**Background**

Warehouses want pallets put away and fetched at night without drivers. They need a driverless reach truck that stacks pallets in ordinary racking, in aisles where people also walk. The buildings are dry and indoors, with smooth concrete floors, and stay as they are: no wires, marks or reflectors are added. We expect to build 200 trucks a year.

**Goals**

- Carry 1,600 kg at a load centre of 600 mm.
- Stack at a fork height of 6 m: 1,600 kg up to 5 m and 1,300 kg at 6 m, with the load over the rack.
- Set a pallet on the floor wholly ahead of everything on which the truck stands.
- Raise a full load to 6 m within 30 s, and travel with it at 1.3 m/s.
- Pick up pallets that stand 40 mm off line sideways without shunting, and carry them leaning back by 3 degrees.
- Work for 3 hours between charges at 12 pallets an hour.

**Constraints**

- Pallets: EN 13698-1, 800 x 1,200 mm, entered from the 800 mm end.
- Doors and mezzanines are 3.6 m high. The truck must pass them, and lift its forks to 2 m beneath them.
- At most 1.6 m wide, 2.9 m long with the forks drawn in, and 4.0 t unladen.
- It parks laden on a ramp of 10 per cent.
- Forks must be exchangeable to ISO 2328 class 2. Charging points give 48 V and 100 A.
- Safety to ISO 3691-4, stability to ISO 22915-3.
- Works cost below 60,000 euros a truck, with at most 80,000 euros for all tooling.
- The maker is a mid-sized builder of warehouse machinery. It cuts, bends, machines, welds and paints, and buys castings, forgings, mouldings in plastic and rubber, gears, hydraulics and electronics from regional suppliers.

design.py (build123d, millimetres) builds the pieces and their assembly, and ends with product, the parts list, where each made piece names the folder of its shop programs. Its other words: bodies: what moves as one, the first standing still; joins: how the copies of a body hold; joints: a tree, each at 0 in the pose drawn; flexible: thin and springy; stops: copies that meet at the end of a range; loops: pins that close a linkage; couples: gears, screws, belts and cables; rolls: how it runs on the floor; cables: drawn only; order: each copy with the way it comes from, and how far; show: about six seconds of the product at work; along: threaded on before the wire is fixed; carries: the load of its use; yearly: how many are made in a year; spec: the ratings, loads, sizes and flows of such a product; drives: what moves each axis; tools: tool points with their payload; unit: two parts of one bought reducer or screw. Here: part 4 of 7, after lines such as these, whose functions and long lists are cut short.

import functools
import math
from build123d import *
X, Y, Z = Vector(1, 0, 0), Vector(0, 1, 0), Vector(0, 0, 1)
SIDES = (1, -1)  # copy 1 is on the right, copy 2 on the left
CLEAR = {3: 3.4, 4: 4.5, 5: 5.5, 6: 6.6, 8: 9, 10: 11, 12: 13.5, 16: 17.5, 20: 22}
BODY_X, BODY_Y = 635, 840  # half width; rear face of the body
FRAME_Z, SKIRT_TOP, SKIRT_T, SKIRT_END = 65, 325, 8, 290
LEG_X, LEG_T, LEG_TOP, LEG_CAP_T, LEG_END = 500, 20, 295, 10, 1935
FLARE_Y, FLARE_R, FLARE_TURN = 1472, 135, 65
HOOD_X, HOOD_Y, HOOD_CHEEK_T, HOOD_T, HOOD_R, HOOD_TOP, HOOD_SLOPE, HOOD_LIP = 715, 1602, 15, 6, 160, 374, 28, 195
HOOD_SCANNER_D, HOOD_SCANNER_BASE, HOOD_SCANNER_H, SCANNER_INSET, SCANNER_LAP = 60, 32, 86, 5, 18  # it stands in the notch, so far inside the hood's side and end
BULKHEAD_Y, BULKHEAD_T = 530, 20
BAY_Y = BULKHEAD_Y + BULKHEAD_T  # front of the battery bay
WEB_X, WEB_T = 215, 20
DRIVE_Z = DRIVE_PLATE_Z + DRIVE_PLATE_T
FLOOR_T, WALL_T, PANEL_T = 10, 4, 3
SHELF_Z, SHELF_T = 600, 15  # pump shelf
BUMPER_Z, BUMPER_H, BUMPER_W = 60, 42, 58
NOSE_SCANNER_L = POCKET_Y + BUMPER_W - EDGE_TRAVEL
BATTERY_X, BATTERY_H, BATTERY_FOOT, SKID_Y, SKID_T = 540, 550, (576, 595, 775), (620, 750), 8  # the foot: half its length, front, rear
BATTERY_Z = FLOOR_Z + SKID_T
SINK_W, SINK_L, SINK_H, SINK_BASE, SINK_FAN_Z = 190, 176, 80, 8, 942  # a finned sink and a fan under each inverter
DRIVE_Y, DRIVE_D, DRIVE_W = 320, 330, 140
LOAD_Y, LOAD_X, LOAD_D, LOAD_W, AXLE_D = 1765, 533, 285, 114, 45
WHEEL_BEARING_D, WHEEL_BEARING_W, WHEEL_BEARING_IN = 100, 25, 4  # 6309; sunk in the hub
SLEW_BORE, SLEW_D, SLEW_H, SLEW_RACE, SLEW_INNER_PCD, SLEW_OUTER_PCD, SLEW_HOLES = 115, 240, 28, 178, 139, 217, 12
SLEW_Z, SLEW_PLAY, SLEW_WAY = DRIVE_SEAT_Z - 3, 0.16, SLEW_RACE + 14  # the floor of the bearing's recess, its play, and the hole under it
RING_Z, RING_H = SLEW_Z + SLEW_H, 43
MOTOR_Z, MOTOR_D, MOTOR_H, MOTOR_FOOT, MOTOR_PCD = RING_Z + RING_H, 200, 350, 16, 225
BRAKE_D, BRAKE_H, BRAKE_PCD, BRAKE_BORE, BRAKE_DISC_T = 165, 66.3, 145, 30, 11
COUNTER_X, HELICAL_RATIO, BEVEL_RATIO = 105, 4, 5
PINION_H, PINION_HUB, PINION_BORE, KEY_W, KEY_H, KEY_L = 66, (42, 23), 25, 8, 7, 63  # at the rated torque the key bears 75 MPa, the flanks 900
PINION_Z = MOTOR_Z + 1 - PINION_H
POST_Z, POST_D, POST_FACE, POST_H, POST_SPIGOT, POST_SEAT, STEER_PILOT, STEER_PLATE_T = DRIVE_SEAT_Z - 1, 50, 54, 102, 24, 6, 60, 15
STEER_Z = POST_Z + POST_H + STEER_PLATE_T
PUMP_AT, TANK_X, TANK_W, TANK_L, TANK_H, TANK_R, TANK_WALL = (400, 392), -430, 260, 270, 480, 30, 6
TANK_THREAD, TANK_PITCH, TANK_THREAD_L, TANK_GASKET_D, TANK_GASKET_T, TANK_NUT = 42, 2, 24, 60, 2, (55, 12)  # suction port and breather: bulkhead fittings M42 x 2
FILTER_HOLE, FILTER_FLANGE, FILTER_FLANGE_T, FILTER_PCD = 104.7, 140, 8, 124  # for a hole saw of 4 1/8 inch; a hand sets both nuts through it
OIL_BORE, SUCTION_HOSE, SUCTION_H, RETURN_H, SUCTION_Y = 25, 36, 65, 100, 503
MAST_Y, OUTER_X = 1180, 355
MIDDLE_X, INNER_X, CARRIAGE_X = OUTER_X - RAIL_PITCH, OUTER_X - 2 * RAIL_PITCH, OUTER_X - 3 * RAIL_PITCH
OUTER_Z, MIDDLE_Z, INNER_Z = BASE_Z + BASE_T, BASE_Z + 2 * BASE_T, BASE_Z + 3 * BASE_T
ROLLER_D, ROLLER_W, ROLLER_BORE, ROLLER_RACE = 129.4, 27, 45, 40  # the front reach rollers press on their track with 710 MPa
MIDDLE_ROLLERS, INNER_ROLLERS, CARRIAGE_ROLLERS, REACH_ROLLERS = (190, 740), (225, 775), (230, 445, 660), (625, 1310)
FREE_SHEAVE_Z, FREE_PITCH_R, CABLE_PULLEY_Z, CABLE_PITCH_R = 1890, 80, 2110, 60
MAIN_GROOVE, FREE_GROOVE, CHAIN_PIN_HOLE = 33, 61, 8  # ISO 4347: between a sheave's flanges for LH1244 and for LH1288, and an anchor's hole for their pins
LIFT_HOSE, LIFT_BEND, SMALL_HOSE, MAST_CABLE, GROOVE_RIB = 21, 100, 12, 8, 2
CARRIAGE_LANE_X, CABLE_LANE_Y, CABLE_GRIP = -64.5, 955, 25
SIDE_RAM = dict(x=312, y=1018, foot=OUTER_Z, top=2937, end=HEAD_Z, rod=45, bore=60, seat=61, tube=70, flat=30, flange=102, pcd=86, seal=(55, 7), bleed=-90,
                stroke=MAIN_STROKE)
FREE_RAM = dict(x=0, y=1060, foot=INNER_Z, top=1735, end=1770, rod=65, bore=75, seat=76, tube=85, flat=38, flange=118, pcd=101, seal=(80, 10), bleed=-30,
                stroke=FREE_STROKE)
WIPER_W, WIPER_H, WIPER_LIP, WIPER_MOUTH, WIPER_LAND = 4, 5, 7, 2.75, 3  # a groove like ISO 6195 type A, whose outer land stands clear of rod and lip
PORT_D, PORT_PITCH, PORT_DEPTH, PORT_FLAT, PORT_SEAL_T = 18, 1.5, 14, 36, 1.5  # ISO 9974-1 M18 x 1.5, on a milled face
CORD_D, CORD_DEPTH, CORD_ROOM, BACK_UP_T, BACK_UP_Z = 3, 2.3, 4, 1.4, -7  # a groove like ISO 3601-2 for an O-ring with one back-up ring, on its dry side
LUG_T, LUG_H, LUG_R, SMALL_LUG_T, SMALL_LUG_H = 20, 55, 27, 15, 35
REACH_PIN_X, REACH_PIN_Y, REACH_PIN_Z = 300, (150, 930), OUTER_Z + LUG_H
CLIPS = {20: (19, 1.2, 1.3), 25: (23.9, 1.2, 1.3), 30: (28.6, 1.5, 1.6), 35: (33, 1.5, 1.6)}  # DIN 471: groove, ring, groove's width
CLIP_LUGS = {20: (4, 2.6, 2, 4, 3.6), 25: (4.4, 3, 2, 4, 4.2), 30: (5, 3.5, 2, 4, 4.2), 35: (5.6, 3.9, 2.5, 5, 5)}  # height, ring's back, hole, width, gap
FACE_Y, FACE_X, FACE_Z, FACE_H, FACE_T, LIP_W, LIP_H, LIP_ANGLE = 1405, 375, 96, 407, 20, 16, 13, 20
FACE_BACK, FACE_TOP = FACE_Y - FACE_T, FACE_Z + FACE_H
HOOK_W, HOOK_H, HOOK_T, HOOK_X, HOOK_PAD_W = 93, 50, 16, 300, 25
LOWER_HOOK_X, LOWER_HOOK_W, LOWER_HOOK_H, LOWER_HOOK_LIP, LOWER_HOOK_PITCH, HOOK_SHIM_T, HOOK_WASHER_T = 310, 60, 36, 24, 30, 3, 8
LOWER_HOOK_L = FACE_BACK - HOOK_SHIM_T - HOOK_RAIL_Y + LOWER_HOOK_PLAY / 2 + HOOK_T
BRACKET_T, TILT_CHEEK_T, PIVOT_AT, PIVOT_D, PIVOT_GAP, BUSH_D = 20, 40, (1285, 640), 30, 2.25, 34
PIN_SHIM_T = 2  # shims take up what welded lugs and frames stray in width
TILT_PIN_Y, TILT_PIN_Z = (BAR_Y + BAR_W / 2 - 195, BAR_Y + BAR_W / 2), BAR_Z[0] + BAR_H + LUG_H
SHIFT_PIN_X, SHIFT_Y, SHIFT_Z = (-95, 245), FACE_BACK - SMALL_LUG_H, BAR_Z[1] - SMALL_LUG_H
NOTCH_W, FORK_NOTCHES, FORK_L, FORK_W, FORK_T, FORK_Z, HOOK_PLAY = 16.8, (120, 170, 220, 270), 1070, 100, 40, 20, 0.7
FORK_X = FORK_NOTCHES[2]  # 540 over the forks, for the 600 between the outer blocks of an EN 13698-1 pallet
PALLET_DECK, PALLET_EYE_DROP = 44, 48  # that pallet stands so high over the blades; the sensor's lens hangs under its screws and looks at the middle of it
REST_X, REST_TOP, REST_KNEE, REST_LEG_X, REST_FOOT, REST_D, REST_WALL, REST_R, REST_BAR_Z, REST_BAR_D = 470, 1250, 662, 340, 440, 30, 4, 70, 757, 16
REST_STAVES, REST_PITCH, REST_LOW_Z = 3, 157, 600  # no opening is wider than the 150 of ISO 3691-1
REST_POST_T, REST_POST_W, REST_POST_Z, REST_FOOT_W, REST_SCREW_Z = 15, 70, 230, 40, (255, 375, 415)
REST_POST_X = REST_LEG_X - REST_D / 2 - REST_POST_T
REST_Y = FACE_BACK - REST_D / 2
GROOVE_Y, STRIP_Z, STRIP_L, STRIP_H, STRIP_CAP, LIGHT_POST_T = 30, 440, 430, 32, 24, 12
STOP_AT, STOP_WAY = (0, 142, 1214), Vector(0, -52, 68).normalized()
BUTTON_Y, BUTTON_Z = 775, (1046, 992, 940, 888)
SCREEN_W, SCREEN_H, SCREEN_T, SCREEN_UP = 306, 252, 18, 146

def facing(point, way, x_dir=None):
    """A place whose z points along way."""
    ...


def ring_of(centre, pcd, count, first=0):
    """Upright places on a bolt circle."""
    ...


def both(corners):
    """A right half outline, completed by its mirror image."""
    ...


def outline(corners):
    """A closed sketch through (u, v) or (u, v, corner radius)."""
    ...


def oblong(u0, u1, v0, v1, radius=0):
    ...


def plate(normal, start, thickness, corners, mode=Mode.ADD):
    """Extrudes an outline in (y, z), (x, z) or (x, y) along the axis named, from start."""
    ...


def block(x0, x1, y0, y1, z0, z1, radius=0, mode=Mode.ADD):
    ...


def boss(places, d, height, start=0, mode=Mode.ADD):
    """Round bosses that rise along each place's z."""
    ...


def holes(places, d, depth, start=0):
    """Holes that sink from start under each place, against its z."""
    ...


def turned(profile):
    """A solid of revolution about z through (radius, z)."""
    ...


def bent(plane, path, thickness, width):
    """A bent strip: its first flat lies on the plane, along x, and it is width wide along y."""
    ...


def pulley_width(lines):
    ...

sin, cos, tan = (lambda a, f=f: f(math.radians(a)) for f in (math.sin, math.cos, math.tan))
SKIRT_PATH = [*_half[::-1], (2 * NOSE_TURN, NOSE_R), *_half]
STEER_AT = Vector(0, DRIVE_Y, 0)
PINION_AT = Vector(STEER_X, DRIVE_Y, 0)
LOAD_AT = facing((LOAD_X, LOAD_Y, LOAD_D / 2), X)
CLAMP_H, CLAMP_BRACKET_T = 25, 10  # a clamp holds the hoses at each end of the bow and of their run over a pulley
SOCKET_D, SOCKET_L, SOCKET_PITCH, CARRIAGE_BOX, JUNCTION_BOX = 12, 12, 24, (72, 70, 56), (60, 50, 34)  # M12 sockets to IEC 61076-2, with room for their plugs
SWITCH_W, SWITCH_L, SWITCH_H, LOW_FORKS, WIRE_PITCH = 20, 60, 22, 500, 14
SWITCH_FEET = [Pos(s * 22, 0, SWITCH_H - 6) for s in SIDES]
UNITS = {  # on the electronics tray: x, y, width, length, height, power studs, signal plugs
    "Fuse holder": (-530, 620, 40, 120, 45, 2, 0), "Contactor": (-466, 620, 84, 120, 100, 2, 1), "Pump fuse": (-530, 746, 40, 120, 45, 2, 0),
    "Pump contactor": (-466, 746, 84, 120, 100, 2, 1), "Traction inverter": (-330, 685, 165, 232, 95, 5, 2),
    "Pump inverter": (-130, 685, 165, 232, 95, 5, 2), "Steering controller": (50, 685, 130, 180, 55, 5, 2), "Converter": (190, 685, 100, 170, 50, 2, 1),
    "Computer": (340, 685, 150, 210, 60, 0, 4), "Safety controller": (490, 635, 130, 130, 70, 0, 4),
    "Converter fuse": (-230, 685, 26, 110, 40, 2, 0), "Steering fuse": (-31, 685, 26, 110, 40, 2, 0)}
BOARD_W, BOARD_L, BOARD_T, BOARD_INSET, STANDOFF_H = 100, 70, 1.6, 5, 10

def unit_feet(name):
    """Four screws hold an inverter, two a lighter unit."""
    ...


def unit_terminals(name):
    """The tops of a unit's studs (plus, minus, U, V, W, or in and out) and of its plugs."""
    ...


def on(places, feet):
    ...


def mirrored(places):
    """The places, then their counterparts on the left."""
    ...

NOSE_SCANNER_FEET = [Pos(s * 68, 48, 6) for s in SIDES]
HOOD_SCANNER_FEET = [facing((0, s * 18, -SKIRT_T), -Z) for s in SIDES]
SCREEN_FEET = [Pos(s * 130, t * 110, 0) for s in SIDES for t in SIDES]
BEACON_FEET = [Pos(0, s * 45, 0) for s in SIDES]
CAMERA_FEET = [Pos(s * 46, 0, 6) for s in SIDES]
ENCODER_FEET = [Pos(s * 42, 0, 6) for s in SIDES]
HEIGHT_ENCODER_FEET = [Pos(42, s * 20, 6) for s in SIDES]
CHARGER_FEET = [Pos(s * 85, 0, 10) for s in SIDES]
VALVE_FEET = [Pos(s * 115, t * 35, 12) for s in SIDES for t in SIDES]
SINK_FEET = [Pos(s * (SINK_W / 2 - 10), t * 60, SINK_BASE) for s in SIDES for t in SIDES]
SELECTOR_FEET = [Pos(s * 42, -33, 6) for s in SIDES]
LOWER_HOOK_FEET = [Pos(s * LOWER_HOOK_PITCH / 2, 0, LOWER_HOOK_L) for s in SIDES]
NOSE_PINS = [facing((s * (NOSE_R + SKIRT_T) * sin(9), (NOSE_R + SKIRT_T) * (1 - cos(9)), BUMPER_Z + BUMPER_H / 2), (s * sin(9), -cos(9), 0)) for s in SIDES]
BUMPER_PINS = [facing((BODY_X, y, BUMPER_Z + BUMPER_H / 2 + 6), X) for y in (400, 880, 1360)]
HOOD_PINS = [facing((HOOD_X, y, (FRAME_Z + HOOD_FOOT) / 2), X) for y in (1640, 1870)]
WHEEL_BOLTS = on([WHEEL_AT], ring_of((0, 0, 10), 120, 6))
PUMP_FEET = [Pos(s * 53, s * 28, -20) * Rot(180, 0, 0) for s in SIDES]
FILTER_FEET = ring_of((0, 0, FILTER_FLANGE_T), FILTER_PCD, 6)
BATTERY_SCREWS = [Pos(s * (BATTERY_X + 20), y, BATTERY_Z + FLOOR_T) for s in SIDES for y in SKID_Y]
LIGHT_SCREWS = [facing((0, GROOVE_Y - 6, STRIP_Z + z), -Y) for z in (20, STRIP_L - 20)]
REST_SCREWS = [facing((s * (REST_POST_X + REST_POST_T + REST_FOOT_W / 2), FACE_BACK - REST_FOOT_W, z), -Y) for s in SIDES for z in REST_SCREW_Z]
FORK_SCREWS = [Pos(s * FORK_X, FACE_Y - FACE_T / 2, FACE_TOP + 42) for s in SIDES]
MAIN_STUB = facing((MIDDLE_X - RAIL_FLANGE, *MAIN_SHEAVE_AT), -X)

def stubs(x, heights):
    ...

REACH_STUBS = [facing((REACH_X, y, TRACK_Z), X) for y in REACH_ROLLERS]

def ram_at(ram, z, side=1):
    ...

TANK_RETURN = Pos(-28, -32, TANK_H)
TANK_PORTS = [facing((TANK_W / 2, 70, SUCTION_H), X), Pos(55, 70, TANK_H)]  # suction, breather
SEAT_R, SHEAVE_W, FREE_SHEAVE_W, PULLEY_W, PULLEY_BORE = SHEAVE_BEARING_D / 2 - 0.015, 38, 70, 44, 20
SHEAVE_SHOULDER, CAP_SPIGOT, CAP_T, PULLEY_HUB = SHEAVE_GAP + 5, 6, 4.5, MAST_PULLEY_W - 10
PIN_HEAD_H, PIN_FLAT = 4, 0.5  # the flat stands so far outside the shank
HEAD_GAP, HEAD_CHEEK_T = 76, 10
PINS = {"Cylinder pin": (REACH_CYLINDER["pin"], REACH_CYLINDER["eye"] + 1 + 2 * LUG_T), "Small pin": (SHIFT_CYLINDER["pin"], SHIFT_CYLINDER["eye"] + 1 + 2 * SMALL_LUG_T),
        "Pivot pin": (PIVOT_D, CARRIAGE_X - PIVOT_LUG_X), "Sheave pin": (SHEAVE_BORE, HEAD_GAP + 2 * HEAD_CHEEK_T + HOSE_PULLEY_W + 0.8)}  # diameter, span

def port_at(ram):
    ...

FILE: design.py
def make_lower_hook():  # touches its rail only when the forks are set down on something, or the backrest is pushed
    with BuildPart() as hook:
        half, lip = LOWER_HOOK_H / 2, LOWER_HOOK_L - HOOK_T
        plate("x", -LOWER_HOOK_W / 2, LOWER_HOOK_W, [(-half, 0), (half, 0), (half, lip), (half + LOWER_HOOK_LIP, lip), (half + LOWER_HOOK_LIP, LOWER_HOOK_L),
                                                     (-half, LOWER_HOOK_L)])
        holes(LOWER_HOOK_FEET, CLEAR[16], LOWER_HOOK_L)
    return hook.part


def hook_plate(thickness):
    with BuildPart() as flat:
        block(-LOWER_HOOK_W / 2, LOWER_HOOK_W / 2, -LOWER_HOOK_H / 2, LOWER_HOOK_H / 2, 0, thickness, 2)
        holes(LOWER_HOOK_FEET, CLEAR[12], LOWER_HOOK_L)
    return flat.part


def make_hook_shim():  # cut from sheets of 1, 2 and 3
    return hook_plate(HOOK_SHIM_T)


def make_hook_washer():  # one plate bridges both of the hook's wide holes
    return hook_plate(HOOK_WASHER_T)


REST_CORNERS = both([(REST_LEG_X, REST_FOOT), (REST_LEG_X, REST_KNEE - (REST_X - REST_LEG_X)), (REST_X, REST_KNEE), (REST_X, REST_TOP)])


def make_backrest():
    with BuildPart() as frame:
        with BuildLine() as path:
            FilletPolyline(*[(x, REST_Y, z) for x, z in REST_CORNERS], radius=REST_R)
        with BuildSketch(Plane.XY.offset(REST_FOOT)):
            with Locations((REST_LEG_X, REST_Y)):
                Circle(REST_D / 2)
                Circle(REST_D / 2 - REST_WALL, mode=Mode.SUBTRACT)
        sweep(path=path.line)
    return frame.part


def make_backrest_post():  # stands on edge: the truck's peak traction of 7.3 kN on the top rail bends the two with 250 MPa
    with BuildPart() as post:
        rail, back = FACE_BACK - REST_D, FACE_BACK - REST_POST_W
        seat = [(FACE_BACK, REST_TOP - REST_D / 2), (rail, REST_TOP - REST_D / 2), (rail, REST_TOP + 5), (rail - 12, REST_TOP + 5, 5)]
        plate("x", REST_POST_X, REST_POST_T, [(FACE_BACK, REST_POST_Z), *seat, (back, REST_FOOT + 30, 200), (back, REST_SCREW_Z[1], 200),
                                              (FACE_BACK - REST_FOOT_W - 10, REST_POST_Z, 5)])
    return post.part


def make_backrest_foot():  # welded along a post, it takes the screws and closes the tube's end
    with BuildPart() as foot:
        x = REST_POST_X + REST_POST_T
        block(x, x + REST_FOOT_W, FACE_BACK - REST_FOOT_W, FACE_BACK, REST_POST_Z, REST_FOOT)
        holes(REST_SCREWS[:len(REST_SCREW_Z)], CLEAR[12], REST_FOOT_W)
    return foot.part


REST_RAIL_L, REST_STAVE_L = 2 * REST_POST_X, REST_TOP - REST_BAR_Z - (REST_D + REST_BAR_D) / 2
REST_SIDE_RAIL_L, REST_STRUT_L = REST_X - REST_LEG_X, REST_BAR_Z - REST_LOW_Z - REST_BAR_D
STAVE_X = [(k - (REST_STAVES - 1) / 2) * REST_PITCH for k in range(REST_STAVES)]


def backrest_bar(length):
    with BuildPart() as bar:
        boss([Pos()], REST_BAR_D, length)
    return bar.part


def make_backrest_rail():
    return backrest_bar(REST_RAIL_L)


def make_backrest_stave():
    return backrest_bar(REST_STAVE_L)


def make_backrest_side_rail():
    return backrest_bar(REST_SIDE_RAIL_L)


def make_backrest_strut():
    return backrest_bar(REST_STRUT_L)


# ======== Bought parts, modelled to their outside sizes

O = [Pos()]
DOWN = Rot(180, 0, 0)


def hexagon(across, z, height, mode=Mode.ADD):
    with BuildSketch(Plane.XY.offset(z)) as flats:
        RegularPolygon(across / 2, 6, major_radius=False)
    extrude(flats.sketch, height, dir=Z, mode=mode)


@functools.cache
def screw(name):
    """ISO 4762 cap, ISO 7380 button head, ISO 10642 countersunk or ISO 4017 hexagon screw."""
    kind, size = name.split(" M")
    d, length = map(int, size.split("x"))
    tip = [(0, -length), (d / 2 - 0.4, -length), (d / 2, 0.4 - length)]
    with BuildPart() as part:
        if kind == "ISO4762":
            r = {3: 2.75, 4: 3.5, 5: 4.25, 6: 5, 8: 6.5, 10: 8, 12: 9}[d]
            add(turned([*tip, (d / 2, 0), (r, 0), (r, 0.9 * d), (r - 0.1 * d, d), (0, d)]))
            hexagon({3: 2.5, 4: 3, 5: 4, 6: 5, 8: 6, 10: 8, 12: 10}[d], 0.45 * d, d, Mode.SUBTRACT)
        elif kind == "ISO7380":
            r = {5: 4.75, 6: 5.25, 8: 7}[d]
            add(turned([*tip, (d / 2, 0), (r, 0), (r, 0.1 * d), (0.8 * r, 0.38 * d), (0.45 * r, 0.55 * d), (0, 0.55 * d)]))
            hexagon({5: 3, 6: 4, 8: 5}[d], 0.2 * d, d, Mode.SUBTRACT)
        elif kind == "ISO10642":
            add(turned([*tip, (d / 2, -0.62 * d), (1.12 * d, 0), (0, 0)]))
            hexagon(4, -0.4 * d, d, Mode.SUBTRACT)
        else:
            add(turned([*tip, (d / 2, 0), (0, 0)]))
            hexagon(13 if d == 8 else 1.5 * d, 0, 5.3 if d == 8 else 0.625 * d)
    return part.part


def nut(d, height):
    with BuildPart() as part:
        hexagon(1.5 * d, 0, height)
        boss(O, d, height, mode=Mode.SUBTRACT)
    return part.part


def lock_nut(d, across, steel, height):
    with BuildPart() as part:
        hexagon(across, 0, steel)
        boss(O, 0.88 * across, height)
        boss(O, d, height, mode=Mode.SUBTRACT)
    return part.part


def ring(bore, d, length):
    return turned([(bore / 2, 0), (d / 2, 0), (d / 2, length), (bore / 2, length)])


def circlip(d):
    (groove, thickness, _), (ear, back, hole, wide, gap) = CLIPS[d], CLIP_LUGS[d]
    inner, apart = groove / 2, (gap + wide) / 2
    with BuildPart() as clip:
        with BuildSketch() as flat:
            with Locations((0, 0.2 * back)):
                Circle(inner + 0.8 * back)
            with Locations(*[(s * apart, -0.6 * inner) for s in SIDES]):
                Rectangle(wide, inner + ear, align=(Align.CENTER, Align.MAX))
            Circle(inner + ear, mode=Mode.INTERSECT)
            Circle(inner, mode=Mode.SUBTRACT)
            Rectangle(gap, inner + 2 * ear, align=(Align.CENTER, Align.MAX), mode=Mode.SUBTRACT)
            fillet(flat.vertices(), 0.15 * back)
            with Locations(*[(s * apart, -math.sqrt((inner + ear - hole) ** 2 - apart ** 2)) for s in SIDES]):
                Circle(hole / 2, mode=Mode.SUBTRACT)
        extrude(amount=thickness)
    return clip.part


def race(bore, d, width, outer, middle=None):
    """One ring of a rolling bearing; the row of balls or rollers is a ridge on the inner one."""
    p, h, gap = middle or (bore + d) / 4, min(width / 5, (d - bore) / 9), 0.1 * outer
    row = [(p + gap, 0), (p + gap, width / 2 - h), (p + gap + h, width / 2), (p + gap, width / 2 + h), (p + gap, width)]
    return turned([*row, (d / 2 - 1, width), (d / 2, width - 1), (d / 2, 1), (d / 2 - 1, 0)] if outer else [*row, (bore / 2, width), (bore / 2, 0)])


def make_slewing_outer_ring():
    with BuildPart() as part:
        add(race(SLEW_BORE, SLEW_D, SLEW_H, True, SLEW_RACE / 2))
        places = ring_of((0, 0, SLEW_H), SLEW_OUTER_PCD, SLEW_HOLES, 15)
        holes(places, CLEAR[8], SLEW_H)
        holes(places, 14, 8.6)
    return part.part


def make_slewing_inner_ring():
    with BuildPart() as part:
        add(race(SLEW_BORE, SLEW_D, SLEW_H, False, SLEW_RACE / 2))
        holes(ring_of((0, 0, SLEW_H), SLEW_INNER_PCD, SLEW_HOLES), CLEAR[8], SLEW_H)
    return part.part


AXLE_AT = facing((0, 0, DRIVE_D / 2), X)  # the gearbox stands on the steering axis, its z from the floor
INPUT_R = COUNTER_X / (HELICAL_RATIO + 1)
DRIVE_SQUARE = 20


def make_gearbox_housing():
    with BuildPart() as case:
        plate("z", 338, 64, [(-85, -85, 84), (COUNTER_X + 94, -96, 92), (COUNTER_X + 94, 96, 92), (-85, 85, 84)])
        boss(O, 166, SLEW_Z - 402, 402)
        boss(O, SLEW_BORE - 0.1, 10, SLEW_Z)
        block(80, 158, -55, 55, DRIVE_D / 2, 338, 20)
        boss([AXLE_AT], 204, 82, 78)
        boss([AXLE_AT], 150, 8, 160)
        boss(on([AXLE_AT], ring_of((0, 0, 168), 124, 8)), 13, 5)
        boss([Pos(COUNTER_X, 0, 354.9)], 171, 30.2, mode=Mode.SUBTRACT)
        boss([Pos(COUNTER_X, 0, 213)], 32.1, 142, mode=Mode.SUBTRACT)
        boss(O, 2 * INPUT_R - 0.4, RING_Z - 350, 349.95, Mode.SUBTRACT)
        boss([AXLE_AT], 164, 18, 120, Mode.SUBTRACT)
        boss([AXLE_AT], 70.1, 72, 78, Mode.SUBTRACT)
        holes(ring_of((0, 0, SLEW_Z), SLEW_INNER_PCD, SLEW_HOLES), 8, 22)
    return case.part


def make_gearbox_input():
    with BuildPart() as pinion:
        boss(O, 2 * INPUT_R - 0.5, 90, 350)
        block(-DRIVE_SQUARE / 2, DRIVE_SQUARE / 2, -DRIVE_SQUARE / 2, DRIVE_SQUARE / 2, 410, 440, mode=Mode.SUBTRACT)
    return pinion.part


def make_gearbox_countershaft():
    with BuildPart() as shaft:
        boss([Pos(COUNTER_X, 0, 355)], 2 * HELICAL_RATIO * INPUT_R - 0.5, 30)
        boss([Pos(COUNTER_X, 0, 215)], 32, 140)
    return shaft.part


def make_gearbox_output():
    with BuildPart() as hub:
        boss([AXLE_AT], 79.9, 15, -10)
        boss([AXLE_AT], 150, 20, 5)
        boss([AXLE_AT], 70, 124, 25)
        boss([AXLE_AT], 32 * BEVEL_RATIO, 14.5, COUNTER_X + 16.5)
        holes([Pos(-STEER_AT) * at for at in WHEEL_BOLTS], 12, 20, 15)
    return hub.part


def tyre(bore, d, width, start=0):
    return turned([(bore / 2, start), (d / 2, start + 5, 6), (d / 2, start + width - 5, 6), (bore / 2, start + width)])


def make_drive_wheel():
    with BuildPart() as wheel:
        half = DRIVE_W / 2
        add(turned([(40, -5), (122, -5), (125, -half), (135, -half), (135, half), (125, half), (122, 10), (40, 10)]))
        holes(ring_of((0, 0, 10), 120, 6), CLEAR[12], 15)
    return wheel.part


def make_load_wheel():
    seat, deep = WHEEL_BEARING_D / 2 - 0.015, WHEEL_BEARING_IN + WHEEL_BEARING_W
    half = [(44, deep), (seat, deep), (seat, 0), (62, 0), (70, 30), (100, 30), (106, 0), (115, 0)]
    return turned([*half, *((r, LOAD_W - z) for r, z in half[::-1])])


MOTOR_STUDS = ring_of((0, 0, MOTOR_H), MOTOR_D - 15, 12)[1:6:2]


def motor_case(d, foot, height):
    """An induction motor's stack between two vented end shields, with tie rods."""
    boss(O, d - 10, height - foot, foot)
    for z in (foot, height - 70):
        boss(O, d, 70, z)
        for k in range(12):
            with Locations(Rot(0, 0, 30 * k + 15) * Pos(d / 2, 0, z + 35)):
                Box(8, 18, 40, mode=Mode.SUBTRACT)
    boss(ring_of((0, 0, foot + 70), d - 10, 4), 9, height - foot - 140)


def make_traction_stator():
    with BuildPart() as stator:
        boss(O, MOTOR_PCD + 27, MOTOR_FOOT)
        motor_case(MOTOR_D, MOTOR_FOOT, MOTOR_H)
        boss(O, SLEW_INNER_PCD + 18, 10, mode=Mode.SUBTRACT)  # room for the ring gear's screws
        boss(O, 79.9, 16, -6)
        boss(O, 121, 230, 60, Mode.SUBTRACT)
        boss(O, 30.1, MOTOR_H + 6, -6, Mode.SUBTRACT)
        boss(MOTOR_STUDS, 14, 28)
        holes(ring_of((0, 0, MOTOR_FOOT), MOTOR_PCD, 4, 45), CLEAR[10], MOTOR_FOOT)
        holes(ring_of((0, 0, MOTOR_H), BRAKE_PCD, 3, 90), 8, 18)
    return stator.part


def make_traction_rotor():
    with BuildPart() as rotor:
        boss(O, 120, 228, 61)
        boss(O, 30, MOTOR_H + MOTOR_Z - 440, 440 - MOTOR_Z)
        half = DRIVE_SQUARE / 2 - 0.02
        block(-half, half, -half, half, 412 - MOTOR_Z, 440 - MOTOR_Z)
        boss(O, BRAKE_BORE, 33, MOTOR_H)
        block(0, BRAKE_BORE / 2 + 3, -KEY_W / 2, KEY_W / 2, MOTOR_H + 1, MOTOR_H + 29)  # the brake hub's key
    return rotor.part


def make_brake_body():
    with BuildPart() as body:
        r, low = BRAKE_D / 2, BRAKE_DISC_T + 0.1
        add(turned([(24.5, low), (r, low), (r, 21), (r - 3, 21), (r - 3, 22), (r, 22), (r, BRAKE_H - 1.5), (r - 1.5, BRAKE_H), (54, BRAKE_H), (54, BRAKE_H - 1),
                    (24.5, BRAKE_H - 1)]))
        boss(ring_of((0, 0, 0), BRAKE_PCD, 3, 90), 13, low + 1)
        holes(ring_of((0, 0, BRAKE_H), BRAKE_PCD, 3, 90), 8.4, BRAKE_H)
    return body.part


def make_brake_disc():
    with BuildPart() as disc:
        add(turned([(BRAKE_BORE / 2, 0.05), (65, 0.05), (65, BRAKE_DISC_T), (24, BRAKE_DISC_T), (24, 30), (BRAKE_BORE / 2, 30)]))
        block(0, BRAKE_BORE / 2 + 3.3, -KEY_W / 2, KEY_W / 2, 0, 30, mode=Mode.SUBTRACT)
    return disc.part


STEER_MOTOR_H = 355
KEY_Z = PINION_Z + 2 - STEER_Z


def make_steering_motor():
    with BuildPart() as case:
        add(turned([(17.05, -6), (STEER_PILOT / 2 - 0.01, -6), (STEER_PILOT / 2 - 0.01, 0), (60, 0), (60, 125), (50, 135), (55, 140), (55, 310), (50, 320),
                    (30, 320), (30, STEER_MOTOR_H), (0, STEER_MOTOR_H), (0, 41), (17.05, 41)]))
        holes([at * DOWN for at in ring_of((0, 0, 0), 92, 4, 45)], 8, 16)
    return case.part


def key_shape(mode=Mode.ADD):
    plate("x", PINION_BORE / 2 - 4, KEY_H, oblong(-KEY_W / 2, KEY_W / 2, KEY_Z, KEY_Z + KEY_L, KEY_W / 2 - 0.1), mode)


def make_steering_shaft():
    with BuildPart() as shaft:
        end = PINION_Z + 0.5 - STEER_Z
        add(turned([(0, end), (PINION_BORE / 2 - 0.01, end), (PINION_BORE / 2 - 0.01, end + PINION_H - 0.5), (17, end + PINION_H - 0.5), (17, 40), (0, 40)]))
        key_shape(Mode.SUBTRACT)
        holes([Pos(0, 0, end) * DOWN], 8, 20)
    return shaft.part


def make_pinion_key():
    with BuildPart() as key:
        key_shape()
    return key.part


PUMP_MOTOR_H = 330
PUMP_INLET, PUMP_OUTLET = facing((-52, 0, DRIVE_Z + SUCTION_H - SHELF_Z - SHELF_T), -X), facing((0, -58, -80), -Y)
PUMP_STUDS = ring_of((0, 0, PUMP_MOTOR_H), 110, 8)[1:4]


def make_pump_motor():
    with BuildPart() as motor:
        boss(O, 250, 15)
        motor_case(190, 15, PUMP_MOTOR_H)
        boss(PUMP_STUDS, 14, 28)
        holes(ring_of((0, 0, 15), 220, 4, 45), CLEAR[10], 15)
        holes([DOWN], 80, 7)
        holes(PUMP_FEET, 8, 18, 20)
    return motor.part


def make_gear_pump():
    with BuildPart() as pump:
        block(-64, 64, -42, 42, -20, 0, 14)
        boss(O, 79.9, 6)
        holes(PUMP_FEET, CLEAR[8], 20)
        block(-42, 42, -48, 48, -142, -20, 22)
        boss([PUMP_INLET], SUCTION_HOSE + 8, 10, -10)
        boss([PUMP_OUTLET], 34, 10, -10)
    return pump.part


VALVE_SECTIONS = (-60, 0, 60)  # the carriage's selector valve, lift, reach


def make_valve_block():
    with BuildPart() as valves:
        block(-128, 128, -48, 48, 0, 12, 6)
        block(-100, 100, -45, 45, 12, 90, 3)
        boss([facing((x, s * 45, 52), Y * s) for x in VALVE_SECTIONS for s in SIDES], 44, 55)
        boss([Pos(x, s * 20, 90) for x in VALVE_SECTIONS for s in SIDES], 22, 10)
        holes(VALVE_FEET, CLEAR[8], 12)
    return valves.part


def make_selector_valve():  # its six ports are in the underside
    with BuildPart() as valve:
        block(-55, 55, -45, 40, 0, 6, 4)
        block(-55, 55, -20, 40, 6, 60, 4)
        boss([facing((0, -20, 35), -Y)], 40, 50)
        holes(SELECTOR_FEET, CLEAR[6], 6)
    return valve.part


FORK_TIP = FACE_Y + FORK_T + FORK_L


def tip_sensor(mode=Mode.ADD):
    block(-10, 10, FORK_TIP - 32, FORK_TIP, FORK_Z + FORK_T - 10, FORK_Z + FORK_T - 2, mode=mode)


def make_fork():  # forged, with an upset heel and welded hooks to ISO 2328 class 2A
    with BuildPart() as fork:
        back, lip, front, nose, foot = FACE_Y - 42, FACE_Y - LIP_W, FACE_Y + FORK_T, LIP_H - 1, FACE_Z - HOOK_PLAY
        slope = nose * tan(LIP_ANGLE)
        plate("x", -FORK_W / 2, FORK_W, [
            (FACE_Y, FORK_Z, 35), (FORK_TIP - 560, FORK_Z), (FORK_TIP, FORK_Z + FORK_T - 12), (FORK_TIP, FORK_Z + FORK_T), (front, FORK_Z + FORK_T, 22),
            (front, FACE_TOP + 42, 15), (back, FACE_TOP + 42, 8), (back, FACE_TOP - nose), (lip - slope - 0.2, FACE_TOP - nose), (lip - 0.2, FACE_TOP), (FACE_Y, FACE_TOP),
            (FACE_Y, foot), (lip, foot), (lip - slope, foot + nose), (back, foot + nose), (back, FACE_Z - 32, 8), (FACE_Y, FACE_Z - 32)])
        holes([Pos(-FORK_X, 0, 0) * FORK_SCREWS[0]], 16, 42 + nose)
        tip_sensor(Mode.SUBTRACT)
    return fork.part


def make_fork_tip_sensor():
    with BuildPart() as sensor:
        tip_sensor()
    return sensor.part


SUCTION_TAIL, FILTER_HEAD = 42, 55


def make_suction_fitting():
    with BuildPart() as fitting:
        boss(O, TANK_THREAD - 4, 110, -110)
        boss(O, TANK_THREAD, TANK_THREAD_L, -TANK_THREAD_L)
        boss(O, TANK_GASKET_D, 4)
        hexagon(46, 4, 10)
        boss(O, SUCTION_HOSE + 4, SUCTION_TAIL)
        holes(O, OIL_BORE, 110 + SUCTION_TAIL, -SUCTION_TAIL)
    return fitting.part


def make_breather():  # z = 0 lies on its gasket
    r, cap = TANK_THREAD / 2, TANK_GASKET_D / 2
    return turned([(15, -TANK_THREAD_L), (r, -TANK_THREAD_L), (r, 0), (cap, 0), (cap, 5), (r, 5), (r, 14), (cap, 14), (cap, 44, 6), (0, 44), (0, 40), (15, 40)])


def make_return_filter():  # z = 0 lies on its gasket; its bowl hangs in the tank, and its tube ends under the lowest oil level
    with BuildPart() as unit:
        bore, end, flange = OIL_BORE / 2, RETURN_H - TANK_H - TANK_GASKET_T, FILTER_FLANGE / 2
        add(turned([(bore, end), (bore + 2, end), (bore + 2, -130), (45, -130, 10), (45, 0), (flange, 0), (flange, FILTER_FLANGE_T), (50, FILTER_FLANGE_T),
                    (50, FILTER_HEAD, 8), (bore, FILTER_HEAD), (bore, FILTER_HEAD - 12), (41, FILTER_HEAD - 12), (41, -122), (bore, -122)]))
        holes(FILTER_FEET, CLEAR[5], FILTER_FLANGE_T)
    return unit.part


def make_filter_gasket():
    with BuildPart() as gasket:
        add(ring(FILTER_HOLE, FILTER_FLANGE, TANK_GASKET_T))
        holes(FILTER_FEET, CLEAR[5], FILTER_FLANGE_T)
    return gasket.part


def make_tank_nut():
    with BuildPart() as part:
        hexagon(TANK_NUT[0], 0, TANK_NUT[1])
        boss(O, TANK_THREAD, TANK_NUT[1], mode=Mode.SUBTRACT)
    return part.part


def make_suction_clip():  # keeps the hose's weight off the tank's wall, and the hose off the ring gear
    with BuildPart() as clip:
        eye = [facing((-10, 0, SUCTION_H), X)]
        boss(O, 8, 16, -16)
        hexagon(13, 0, SUCTION_H)
        boss(eye, SUCTION_HOSE + 8, 20)
        boss(eye, SUCTION_HOSE, 20, mode=Mode.SUBTRACT)
    return clip.part


def cylinder_eye(size, x, way):
    with BuildPart() as eye:
        at = [facing((x, size["eye"] / 2, 0), Y)]
        boss(at, 2 * size["pin"], size["eye"], -size["eye"])
        block(*sorted((x, x + way * size["neck"])), -size["eye"] / 2, size["eye"] / 2, -0.8 * size["pin"], 0.8 * size["pin"])
        holes(at, size["pin"] + 0.1, size["eye"])
    return eye.part


def cylinder_ports(size):
    return [size["neck"] + size["base"] + 4, size["closed"] - size["neck"] - 12 - size["gland"]]


def cylinder_barrel(size):
    """Its rear pin lies along y on the origin, the rod points to +x and the oil ports to +z."""
    along, front = [facing((0, 0, 0), X)], size["closed"] - size["neck"] - 12
    with BuildPart() as barrel:
        boss(along, size["tube"], front - size["neck"], size["neck"])
        boss([Pos(x, 0, 0) for x in cylinder_ports(size)], 24, size["tube"] / 2 + 10)
        boss(along, size["bore"], front - size["gland"] - size["neck"] - size["base"], size["neck"] + size["base"], Mode.SUBTRACT)
        boss(along, size["rod"] + 0.1, size["gland"], front - size["gland"], Mode.SUBTRACT)
        add(cylinder_eye(size, 0, 1))
    return barrel.part


def cylinder_rod(size):
    along, tail = [facing((0, 0, 0), X)], size["neck"] + size["base"]
    with BuildPart() as rod:
        boss(along, size["bore"] - 0.1, size["piston"], tail)
        boss(along, size["rod"], size["closed"] - size["neck"] + 2 - tail, tail)
        add(cylinder_eye(size, size["closed"], -1))
    return rod.part


def rod_seal(ram):
    """A U-cup: its heel on z = 0, its lips toward +z and the oil, drawn into rod and groove by their squeeze."""
    r, w, h = ram["rod"] / 2, (ram["seal"][0] - ram["rod"]) / 2, ram["seal"][1]
    flank = [(0.3, 1), (0.06, 1), (-0.08, 0.82), (0.05, 0.4), (0.02, 0.06), (0.07, 0)]
    return turned([(r + w / 2, 0.55 * h, 0.1 * w), *((r + u * w, v * h) for u, v in flank), *((r + w - u * w, v * h) for u, v in flank[::-1])])


def wiper(ram):
    """Its body fills the groove, and its lip rises through the gland's mouth, drawn into the rod by its squeeze."""
    r, body = ram["rod"] / 2, WIPER_H - 0.2
    return turned([(r + 1, 0), (r + WIPER_W, 0), (r + WIPER_W, body), (r + WIPER_MOUTH - 0.3, body), (r + 0.5, WIPER_LIP), (r - 0.6, WIPER_LIP),
                   (r - 0.6, WIPER_LIP - 0.8), (r + 1, body - 1)])


def o_ring(ram):
    with BuildPart() as part:
        Torus((ram["seat"] - 5 + CORD_D) / 2, CORD_D / 2)
    return part.part


def back_up_ring(ram):
    """It shuts the gap behind the O-ring. A scarf cut at 30 degrees lets it open over the gland's spigot."""
    with BuildPart() as part:
        add(ring(ram["seat"] - 2 * CORD_DEPTH, ram["seat"], BACK_UP_T))
        with Locations(Pos((ram["seat"] - CORD_DEPTH) / 2, 0, BACK_UP_T / 2) * Rot(30, 0, 0)):
            Box(2 * CORD_DEPTH, 4 * BACK_UP_T, 0.1, mode=Mode.SUBTRACT)
    return part.part


BURST_VALVE, PORT_STUD = 32, 13


def make_burst_valve():  # the hoses screw into its sides
    with BuildPart() as valve:
        boss(O, PORT_D, PORT_STUD, -PORT_STUD)
        block(-BURST_VALVE / 2, BURST_VALVE / 2, -BURST_VALVE / 2, BURST_VALVE / 2, 0, BURST_VALVE, 3)
        holes([Pos(0, 0, BURST_VALVE)], 12, BURST_VALVE + PORT_STUD)
    return valve.part


def make_grease_nipple():
    with BuildPart() as nipple:
        add(turned([(0, -5.5), (3, -5.5), (3, 3), (2.2, 4), (2.2, 6), (3.25, 7.5), (2, 10), (0, 10)]))
        hexagon(7, 0, 3)
    return nipple.part


def make_bleed_screw():  # its cone shuts the gland's hole
    with BuildPart() as nipple:
        add(turned([(0, -14.4), (2.2, -13.1), (2.2, -8), (3, -8), (3, 7), (2, 8), (2, 11), (2.8, 12), (2, 15), (0, 15)]))
        hexagon(8, 2, 5)
    return nipple.part


def hose_clamp(lines, feet):
    with BuildPart() as clamp:
        half, r = pulley_width(lines) / 2, max(lines) / 2
        block(-half - 4, half + 4, -r - 3, feet[0].position.Y + 9, 0, CLAMP_H, 3)
        block(-half, half, -r, r, 0, CLAMP_H, 3, Mode.SUBTRACT)
        holes(feet, CLEAR[6], CLAMP_H)
    return clamp.part


def make_cable_grip():
    with BuildPart() as grip:
        boss(O, 6, 10, -10)
        block(-7, 7, -7, 7, 0, CABLE_GRIP + 6, 2)
        holes([facing((0, 7, CABLE_GRIP), Y)], MAST_CABLE, 14)
    return grip.part


SLACK_SWITCH_H = 115


def make_slack_switch():  # its head watches the taut chain just over the anchor
    return turned([(0, -12), (4, -12), (4, 0), (9, 0), (9, SLACK_SWITCH_H, 2), (0, SLACK_SWITCH_H)])


PIN_SHIMS = {20: 28, 25: 35, 30: 42, 35: 45}  # DIN 988: bore, outside


def pin_shim(pin):
    return ring(PINS[pin][0] + 0.1, PIN_SHIMS[PINS[pin][0]], PIN_SHIM_T)


ANCHOR_H, ANCHOR_STUDS = 55, {16: 100, 20: 105}


def chain_anchor(d, width):
    with BuildPart() as anchor:
        plate("x", -width / 2, width, [(-14, 0), (14, 0), (14, ANCHOR_H, 10), (-14, ANCHOR_H, 10)])
        boss(O, d, ANCHOR_STUDS[d], -ANCHOR_STUDS[d])
        holes([facing((width / 2, 0, ANCHOR_H - 14), X)], CHAIN_PIN_HOLE, width)
    return anchor.part


def make_battery():
    with BuildPart() as battery:
        (end, front, rear), lid = BATTERY_FOOT, BATTERY_Z + BATTERY_H - 20
        block(-BATTERY_X, BATTERY_X, BAY_Y + 10, 810, BATTERY_Z, lid, 12)
        block(4 - BATTERY_X, BATTERY_X - 4, BAY_Y + 14, 806, lid, lid + 20, 8)
        block(-end, end, front, rear, BATTERY_Z, BATTERY_Z + FLOOR_T, 6)
        block(-BATTERY_X - 85, -BATTERY_X, 595, 700, 760, 830, 5)  # sockets for power, charging and CAN
        plate("y", (front + rear) / 2 - 6, 12, oblong(-BATTERY_X - 55, 20 - BATTERY_X, 390, 450, 15))  # the eye that it is drawn out by
        holes([facing((-BATTERY_X - 27, (front + rear) / 2 + 6, 420), Y)], 28, 12)
        holes(BATTERY_SCREWS, CLEAR[10], FLOOR_T)
    return battery.part


def tray_unit(name):
    """A sealed unit on its base plate, with power studs and signal plugs on top."""
    (width, length, height), (studs, plugs) = UNITS[name][2:5], unit_terminals(name)
    with BuildPart() as unit:
        block(-width / 2, width / 2, -length / 2, length / 2, 0, 6, 4)
        block(2 - width / 2, width / 2 - 2, 20 - length / 2, length / 2 - 20, 6, height - 16, 8)
        if studs:
            boss([Pos(top) for top in studs], 12, 16, -16)
        for top in plugs:
            block(top.X - 12, top.X + 12, top.Y - 10, top.Y + 10, height - 16, height, 2)
        holes(unit_feet(name), CLEAR[6], 6)
    return unit.part


def fan(size, feet):
    with BuildPart() as part:
        half, hub = size / 2, 0.175 * size
        block(-half, half, -half, half, 0, 25, 4)
        boss(O, size - 6, 25, mode=Mode.SUBTRACT)
        boss(O, 2 * hub, 22)
        with PolarLocations((hub + half - 5) / 2, 7):
            with Locations(Location((0, 0, 12), (35, 0, 0))):
                Box(half - hub, hub, 1.5)
        holes(feet, 4, 25, WALL_T)
    return part.part


def make_heat_sink():
    with BuildPart() as sink:
        block(-SINK_W / 2, SINK_W / 2, -SINK_L / 2, SINK_L / 2, 0, SINK_BASE)
        with GridLocations(9, 0, 17, 1):
            Box(2.5, SINK_L, SINK_H, align=(Align.CENTER, Align.CENTER, Align.MIN))
        holes(SINK_FEET, CLEAR[6], SINK_BASE)
    return sink.part


def make_charging_contacts():
    with BuildPart() as pad:
        block(-100, 100, -30, 30, 0, 10, 6)
        for s in SIDES:
            block(s * 38 - 30, s * 38 + 30, -24, 24, 10, 18, 4)
        boss(O, 40, 25, -25)
        holes(CHARGER_FEET, CLEAR[5], 10)
    return pad.part

def make_safety_edge():
    with BuildPart() as edge:
        path = [(step[0], step[1] + SKIRT_T) if isinstance(step, tuple) else step for step in SKIRT_PATH]
        path[0] = path[-1] = path[0] + FLARE_Y - SKIRT_END
        bent(Plane((BODY_X + BUMPER_W, FLARE_Y, BUMPER_Z), x_dir=-Y, z_dir=-X), path, BUMPER_W, BUMPER_H)
        rims = edge.faces().filter_by(Axis.Z)
        outside = [e for f in rims for e in f.edges() if e.center().Y < FLARE_Y - 1 and (e.position_at(0.5).Y < -5 or abs(e.position_at(0.5).X) > BODY_X + 5 or
                   e.position_at(0.5).Y < abs(e.position_at(0.5).X) ** 3 / 1.2e6 - 30)]
        fillet(outside, 14)
        for s in SIDES:  # the ends run out along the legs' flares, and on along the wheel hoods, under the axle caps and the scanners' view
            inner, outer, knee, tip = s * (BODY_X + 1), s * (HOOD_X + BUMPER_W), FLARE_Y + 85, LEG_END - 5
            with BuildSketch() as end:
                add(outline([(inner, FLARE_Y - 1), (s * (BODY_X + BUMPER_W - 8), FLARE_Y - 1), (outer, knee, 20), (outer, FLARE_Y + FLARE_R),
                             (inner, FLARE_Y + FLARE_R)]))
                with Locations((s * (BODY_X + FLARE_R), FLARE_Y)):
                    Circle(FLARE_R - 0.5, mode=Mode.INTERSECT)
                add(outline([(s * HOOD_X, knee + 15), (outer, knee + 15), (outer, tip, 20), (s * HOOD_X, tip)]))
            plate("z", BUMPER_Z + 2, BUMPER_H - 12, end.sketch)
        holes([*NOSE_PINS, *mirrored([*BUMPER_PINS, *HOOD_PINS])], CLEAR[6], 20, -10)
        holes([*NOSE_PINS, *mirrored([*BUMPER_PINS, *HOOD_PINS])], 13, BUMPER_W, -BUMPER_W - 8)
    return edge.part


def make_nose_scanner():
    with BuildPart() as scanner:
        block(-78, 78, 0, 97, 0, 6, 4)
        plate("y", 0, 24, both([(55, 6), (55, NOSE_SCANNER_L, 45)]))
        plate("y", 72, 10, both([(48, 6), (48, NOSE_SCANNER_L, 44)]))
        holes(NOSE_SCANNER_FEET, CLEAR[5], 6)
    return scanner.part


def optic(at, d, height):
    with BuildPart() as window:
        with Locations(facing(at, Y)):
            Cone(0.42 * d, d / 2, height, align=(Align.CENTER, Align.CENTER, Align.MIN))
    return window.part


def make_hood_scanner():
    with BuildPart() as scanner:
        boss(O, HOOD_SCANNER_D, HOOD_SCANNER_BASE)
        fillet(scanner.edges().sort_by(Axis.Z)[-1], 2)
        holes(HOOD_SCANNER_FEET, 5, 10, SKIRT_T)
    return scanner.part


def make_hood_scanner_window():
    r = HOOD_SCANNER_D / 2
    return turned([(0, HOOD_SCANNER_BASE), (r - 3, HOOD_SCANNER_BASE), (r - 8, HOOD_SCANNER_H, 4), (0, HOOD_SCANNER_H)])


def make_camera():
    with BuildPart() as camera:
        block(-55, 55, -24, 24, 0, 6, 4)
        plate("x", -36, 72, [(-28, 6), (28, 6), (28, 88, 8), (-28, 66, 8)])
        boss([facing((s * 17, -28, 38), -Y) for s in SIDES], 26, 7)
        holes(CAMERA_FEET, CLEAR[5], 6)
    return camera.part


def make_wire_encoder():
    with BuildPart() as encoder:
        block(-50, 50, -25, 25, 0, 6, 4)
        block(-30, 30, -30, 30, 6, 60, 12)
        holes(ENCODER_FEET, CLEAR[6], 6)
    return encoder.part


def footed_box(length, width, height, sockets=()):
    with BuildPart() as box:
        block(-50, 50, -20, 20, 0, 6, 4)
        block(-length / 2, length / 2, -width / 2, width / 2, 0, height, 3)
        if sockets:
            boss(sockets, SOCKET_D, SOCKET_L, -SOCKET_L)
        holes(ENCODER_FEET, CLEAR[6], 6)
    return box.part


def make_safety_switch():
    with BuildPart() as switch:
        block(-SWITCH_L / 2, SWITCH_L / 2, -SWITCH_W / 2, SWITCH_W / 2, 0, SWITCH_H, 2)
        holes(SWITCH_FEET, CLEAR[6], SWITCH_H)
        holes(SWITCH_FEET, 11, 6, -6)
    return switch.part


def make_pallet_switch():  # the fork shanks stand 14 ahead of its lens, and stop the pallet
    with BuildPart() as sensor:
        block(-50, 50, -20, 20, 0, 6, 4)
        block(-18, 18, -20, PALLET_EYE_DROP + 14, 0, 24, 4)
        boss([Pos(0, PALLET_EYE_DROP, 24)], 18, 2)
        holes(ENCODER_FEET, CLEAR[6], 6)
    return sensor.part


def make_height_encoder():
    with BuildPart() as encoder:
        block(-28, 52, -34, 34, 0, 6, 4)
        block(-28, 28, -30, 32, 6, 265, 6)
        boss([facing((-26, -28, 135), X)], 124, 52)
        holes(HEIGHT_ENCODER_FEET, CLEAR[6], 6)
    return encoder.part


def make_screen():
    with BuildPart() as screen:
        block(-SCREEN_W / 2, SCREEN_W / 2, -SCREEN_H / 2, SCREEN_H / 2, 0, SCREEN_T, 14)
        chamfer(screen.edges().group_by(Axis.Z)[-1], 2)
        block(-120, 120, -96, 96, SCREEN_T - 1, SCREEN_T, 2, Mode.SUBTRACT)
        holes(SCREEN_FEET, CLEAR[5], 10, -10)
        holes(SCREEN_FEET, 10.5, SCREEN_T - 10, -SCREEN_T)
    return screen.part


def make_beacon_base():
    with BuildPart() as base:
        add(turned([(0, 0), (58, 0), (58, 10), (36, 10), (34, 16), (27, 16), (30, 10), (0, 10)]))
        holes(BEACON_FEET, CLEAR[5], 10, -10)
    return base.part


def make_light_strip():
    with BuildPart() as strip:
        plate("z", STRIP_Z, STRIP_L, both([(13, GROOVE_Y), (13, GROOVE_Y - STRIP_H, 11)]))
        boss([Pos(0, GROOVE_Y - STRIP_H / 2, STRIP_Z)], 20, STRIP_CAP, -STRIP_CAP)
        holes(LIGHT_SCREWS, CLEAR[5], 6)
        holes(LIGHT_SCREWS, 11, STRIP_H, -STRIP_H)
    return strip.part


def make_corner_lamp():
    with BuildPart() as lamp:
        block(-20, 20, -75, 75, -4, 12, 10)
        fillet(lamp.edges().group_by(Axis.Z)[-1], 5)
        boss([facing((-30, 0, -760), X)], 1520, 60, mode=Mode.SUBTRACT)  # its back follows the cover
        holes(O, CLEAR[5], 10, -6)
        holes(O, 11, 7, -12.5)
    return lamp.part


def make_button_body():
    return turned([(0, -16), (11, -16), (11, 0), (14.75, 0), (14.75, 10), (13.5, 11), (0, 11)])


def make_contact_block():  # screws on behind the panel, z = 0 against it
    with BuildPart() as contacts:
        boss(O, 29, 8, -8)
        block(-15, 15, -19, 19, -44, -8, 2)
        holes(O, 22, 14)
    return contacts.part


def make_key_switch_barrel():
    with BuildPart() as barrel:
        add(turned([(0, 11), (11.2, 11), (11.2, 20, 2), (0, 20)]))
        block(-1, 1, -5, 5, 13, 20, mode=Mode.SUBTRACT)
    return barrel.part


def make_isolator_handle():
    with BuildPart() as handle:
        add(turned([(0, -16), (11, -16), (11, 0), (30, 0), (30, 10, 3), (0, 10)]))
        block(-28, 28, -6, 6, 10, 32, 5)
        holes([facing((16, 6, 21), Y)], 8, 12)  # for a padlock
    return handle.part


def make_isolator():  # screws on behind the panel, z = 0 against it
    with BuildPart() as switch:
        block(-34, 34, -34, 34, -50, 0, 6)
        holes(O, 22, 14)
    return switch.part


def buffer(d, height, stud):
    return turned([(0, -18), (stud / 2, -18), (stud / 2, 0), (d / 2, 0), (d / 2, height, d / 10), (0, height)])


def make_grommet():  # z = 0 on the hood's inner face
    return turned([(3.5, 2), (8, 2), (8, 0), (6, 0), (6, -HOOD_T), (7, -HOOD_T), (5.5, -HOOD_T - 3), (3.5, -HOOD_T - 3)])


def make_standoff():
    with BuildPart() as post:
        hexagon(5.5, 0, STANDOFF_H)
        boss(O, 3, 6, -6)
        holes([Pos(0, 0, STANDOFF_H)], 3, 7)
    return post.part


# ======== Where every copy stands

def across(x, thickness):
    """A plate that stands along the truck, and its copy on the left."""
    return [Pos(), Pos(-2 * x - thickness, 0, 0)]


def over(z, thickness):
    """A piece that lies flat, and its copy turned over onto the left."""
    return [Pos(), Pos(0, 0, 2 * z + thickness) * Rot(0, 180, 0)]


def lifted(places, z):
    return [at * Pos(0, 0, z) for at in places]


def side_rams(z):
    return [ram_at(SIDE_RAM, z, s) for s in SIDES]


def free_ram(z):
    return [ram_at(FREE_RAM, z)]


def nut_pairs(places, thicknesses):
    """A nut on each plate, and one under it."""
    return [at * turn for at, t in zip(places, thicknesses) for turn in (Pos(), Pos(0, 0, -t) * DOWN)]


def clipped(pin, places):
    d, span = PINS[pin]
    return lifted(places, -span - PIN_SHIM_T - 0.25 - CLIPS[d][1])


def shimmed(pin, places):
    """A shim under each circlip; a pivot pin has two more, beside the tilt cheek."""
    depths = [PINS[pin][1], *(BRACKET_T, PINS[pin][1] - BRACKET_T - PIN_SHIM_T) * (pin == "Pivot pin")]
    return [at for depth in depths for at in lifted(places, -depth - PIN_SHIM_T)]


UPRIGHTS = [Pos(), Pos(0, 2 * MAST_Y, 0) * Rot(0, 0, 180)]
LOAD_WHEELS = mirrored([LOAD_AT])
WHEEL_BEARINGS = on(LOAD_WHEELS, [Pos(0, 0, WHEEL_BEARING_IN), Pos(0, 0, LOAD_W - WHEEL_BEARING_IN - WHEEL_BEARING_W)])
ROLLERS = [*mirrored(REACH_STUBS), *mirrored(stubs(MIDDLE_X, MIDDLE_ROLLERS)), *mirrored(stubs(INNER_X, INNER_ROLLERS)),
           *mirrored(stubs(CARRIAGE_X, CARRIAGE_ROLLERS))]
MAIN_STUBS = mirrored([MAIN_STUB])
FREE_SHEAVE_AT = facing((-FREE_SHEAVE_W / 2, FREE_RAM["y"], FREE_SHEAVE_Z), X)
SHEAVE_BEARINGS = [*lifted(MAIN_STUBS, SHEAVE_SHOULDER), *on([FREE_SHEAVE_AT], [Pos(0, 0, 2), Pos(0, 0, FREE_SHEAVE_W - ROLLER_W - 2)])]
REACH_AT = facing((REACH_PIN_X, REACH_PIN_Y[0], REACH_PIN_Z), Z, Y)
TILT_AT = facing((0, TILT_PIN_Y[0], TILT_PIN_Z), Z, Y)
SHIFT_AT = facing((SHIFT_PIN_X[0], SHIFT_Y, SHIFT_Z), -Z, X)
SPAN, SMALL_SPAN = PINS["Cylinder pin"][1], PINS["Small pin"][1]
LUG_PAIR = [Pos(s * (SPAN - LUG_T) / 2, 0, 0) for s in SIDES]
CYLINDER_PINS = [facing((REACH_PIN_X + s * SPAN / 2, y, REACH_PIN_Z), X * s, -Z) for s, y in zip(SIDES, REACH_PIN_Y)] + [facing((SPAN / 2, y, TILT_PIN_Z), X, -Z)
    for y in TILT_PIN_Y]
SMALL_PINS = [facing((SHIFT_PIN_X[0], SHIFT_Y - SMALL_SPAN / 2, SHIFT_Z), -Y, Z), facing((SHIFT_PIN_X[1], SHIFT_Y, SHIFT_Z + SMALL_SPAN / 2), Z, Y),
              facing((SMALL_SPAN / 2, FREE_RAM["y"], CABLE_PULLEY_Z), X, -Z)]
PIVOT_PINS = [facing((s * CARRIAGE_X, *PIVOT_AT), X * s, Y) for s in SIDES]
SHEAVE_PINS = [facing((HEAD_GAP / 2 + HEAD_CHEEK_T, FREE_RAM["y"], FREE_SHEAVE_Z), X, -Z)]
KEEPERS = [at * Pos(d / 2 + PIN_FLAT + 0.2, 0, 0) for (d, _), places in zip(PINS.values(), (CYLINDER_PINS, SMALL_PINS, PIVOT_PINS, SHEAVE_PINS)) for at in places]
STOP_BUTTONS = [facing(STOP_AT, STOP_WAY, X), *(facing((s * BODY_X, BUTTON_Y, BUTTON_Z[0]), X * s, Y) for s in SIDES)]
*PUSH_BUTTONS, KEY_SWITCH_AT = (facing((BODY_X, BUTTON_Y, z), X, Y) for z in BUTTON_Z[1:])
TANK_AT = Pos(TANK_X, BULKHEAD_Y - TANK_L / 2, DRIVE_Z)
TANK_GASKETS = on([TANK_AT], TANK_PORTS)
FILTER_AT, SUCTION_AT, BREATHER_AT = lifted([TANK_AT * TANK_RETURN, *TANK_GASKETS], TANK_GASKET_T)
DRIVE_UNIT, MOTOR_AT, STEER_MOTOR_AT = [Pos(STEER_AT)], [Pos(STEER_AT + Z * MOTOR_Z)], [Pos(PINION_AT + Z * STEER_Z)]
PUMP_UNIT_AT = [Pos(*PUMP_AT, SHELF_Z + SHELF_T)]
SIDE_BASES = [at * Rot(0, 0, -90 * s) for s, at in zip(SIDES, side_rams(OUTER_Z))]  # their ports face each other
RAM_PORTS = [*on(SIDE_BASES, [port_at(SIDE_RAM)]), *on(free_ram(INNER_Z), [port_at(FREE_RAM)])]
BURST_VALVES = lifted(RAM_PORTS, PORT_SEAL_T)
SIDE_TOP, FREE_TOP = SIDE_RAM["top"], FREE_RAM["top"]

S355, S235, C45, ALLOY = "structural steel S355", "mild steel S235", "steel C45", "alloy steel 42CrMo4"
GREY, BLACK, WHITE, ZINC, DARK = "#5c6361 paint", "#303032 paint", "#f1f1f4 plastic", "zinc steel", "blackened steel"
MADE = {  # name: material, finish, places
    "Skirt": (S235, GREY, O), "Scanner pocket": (S235, GREY, O), "Bulkhead": (S355, GREY, O), "Drive web": (S355, GREY, across(WEB_X, WEB_T)),
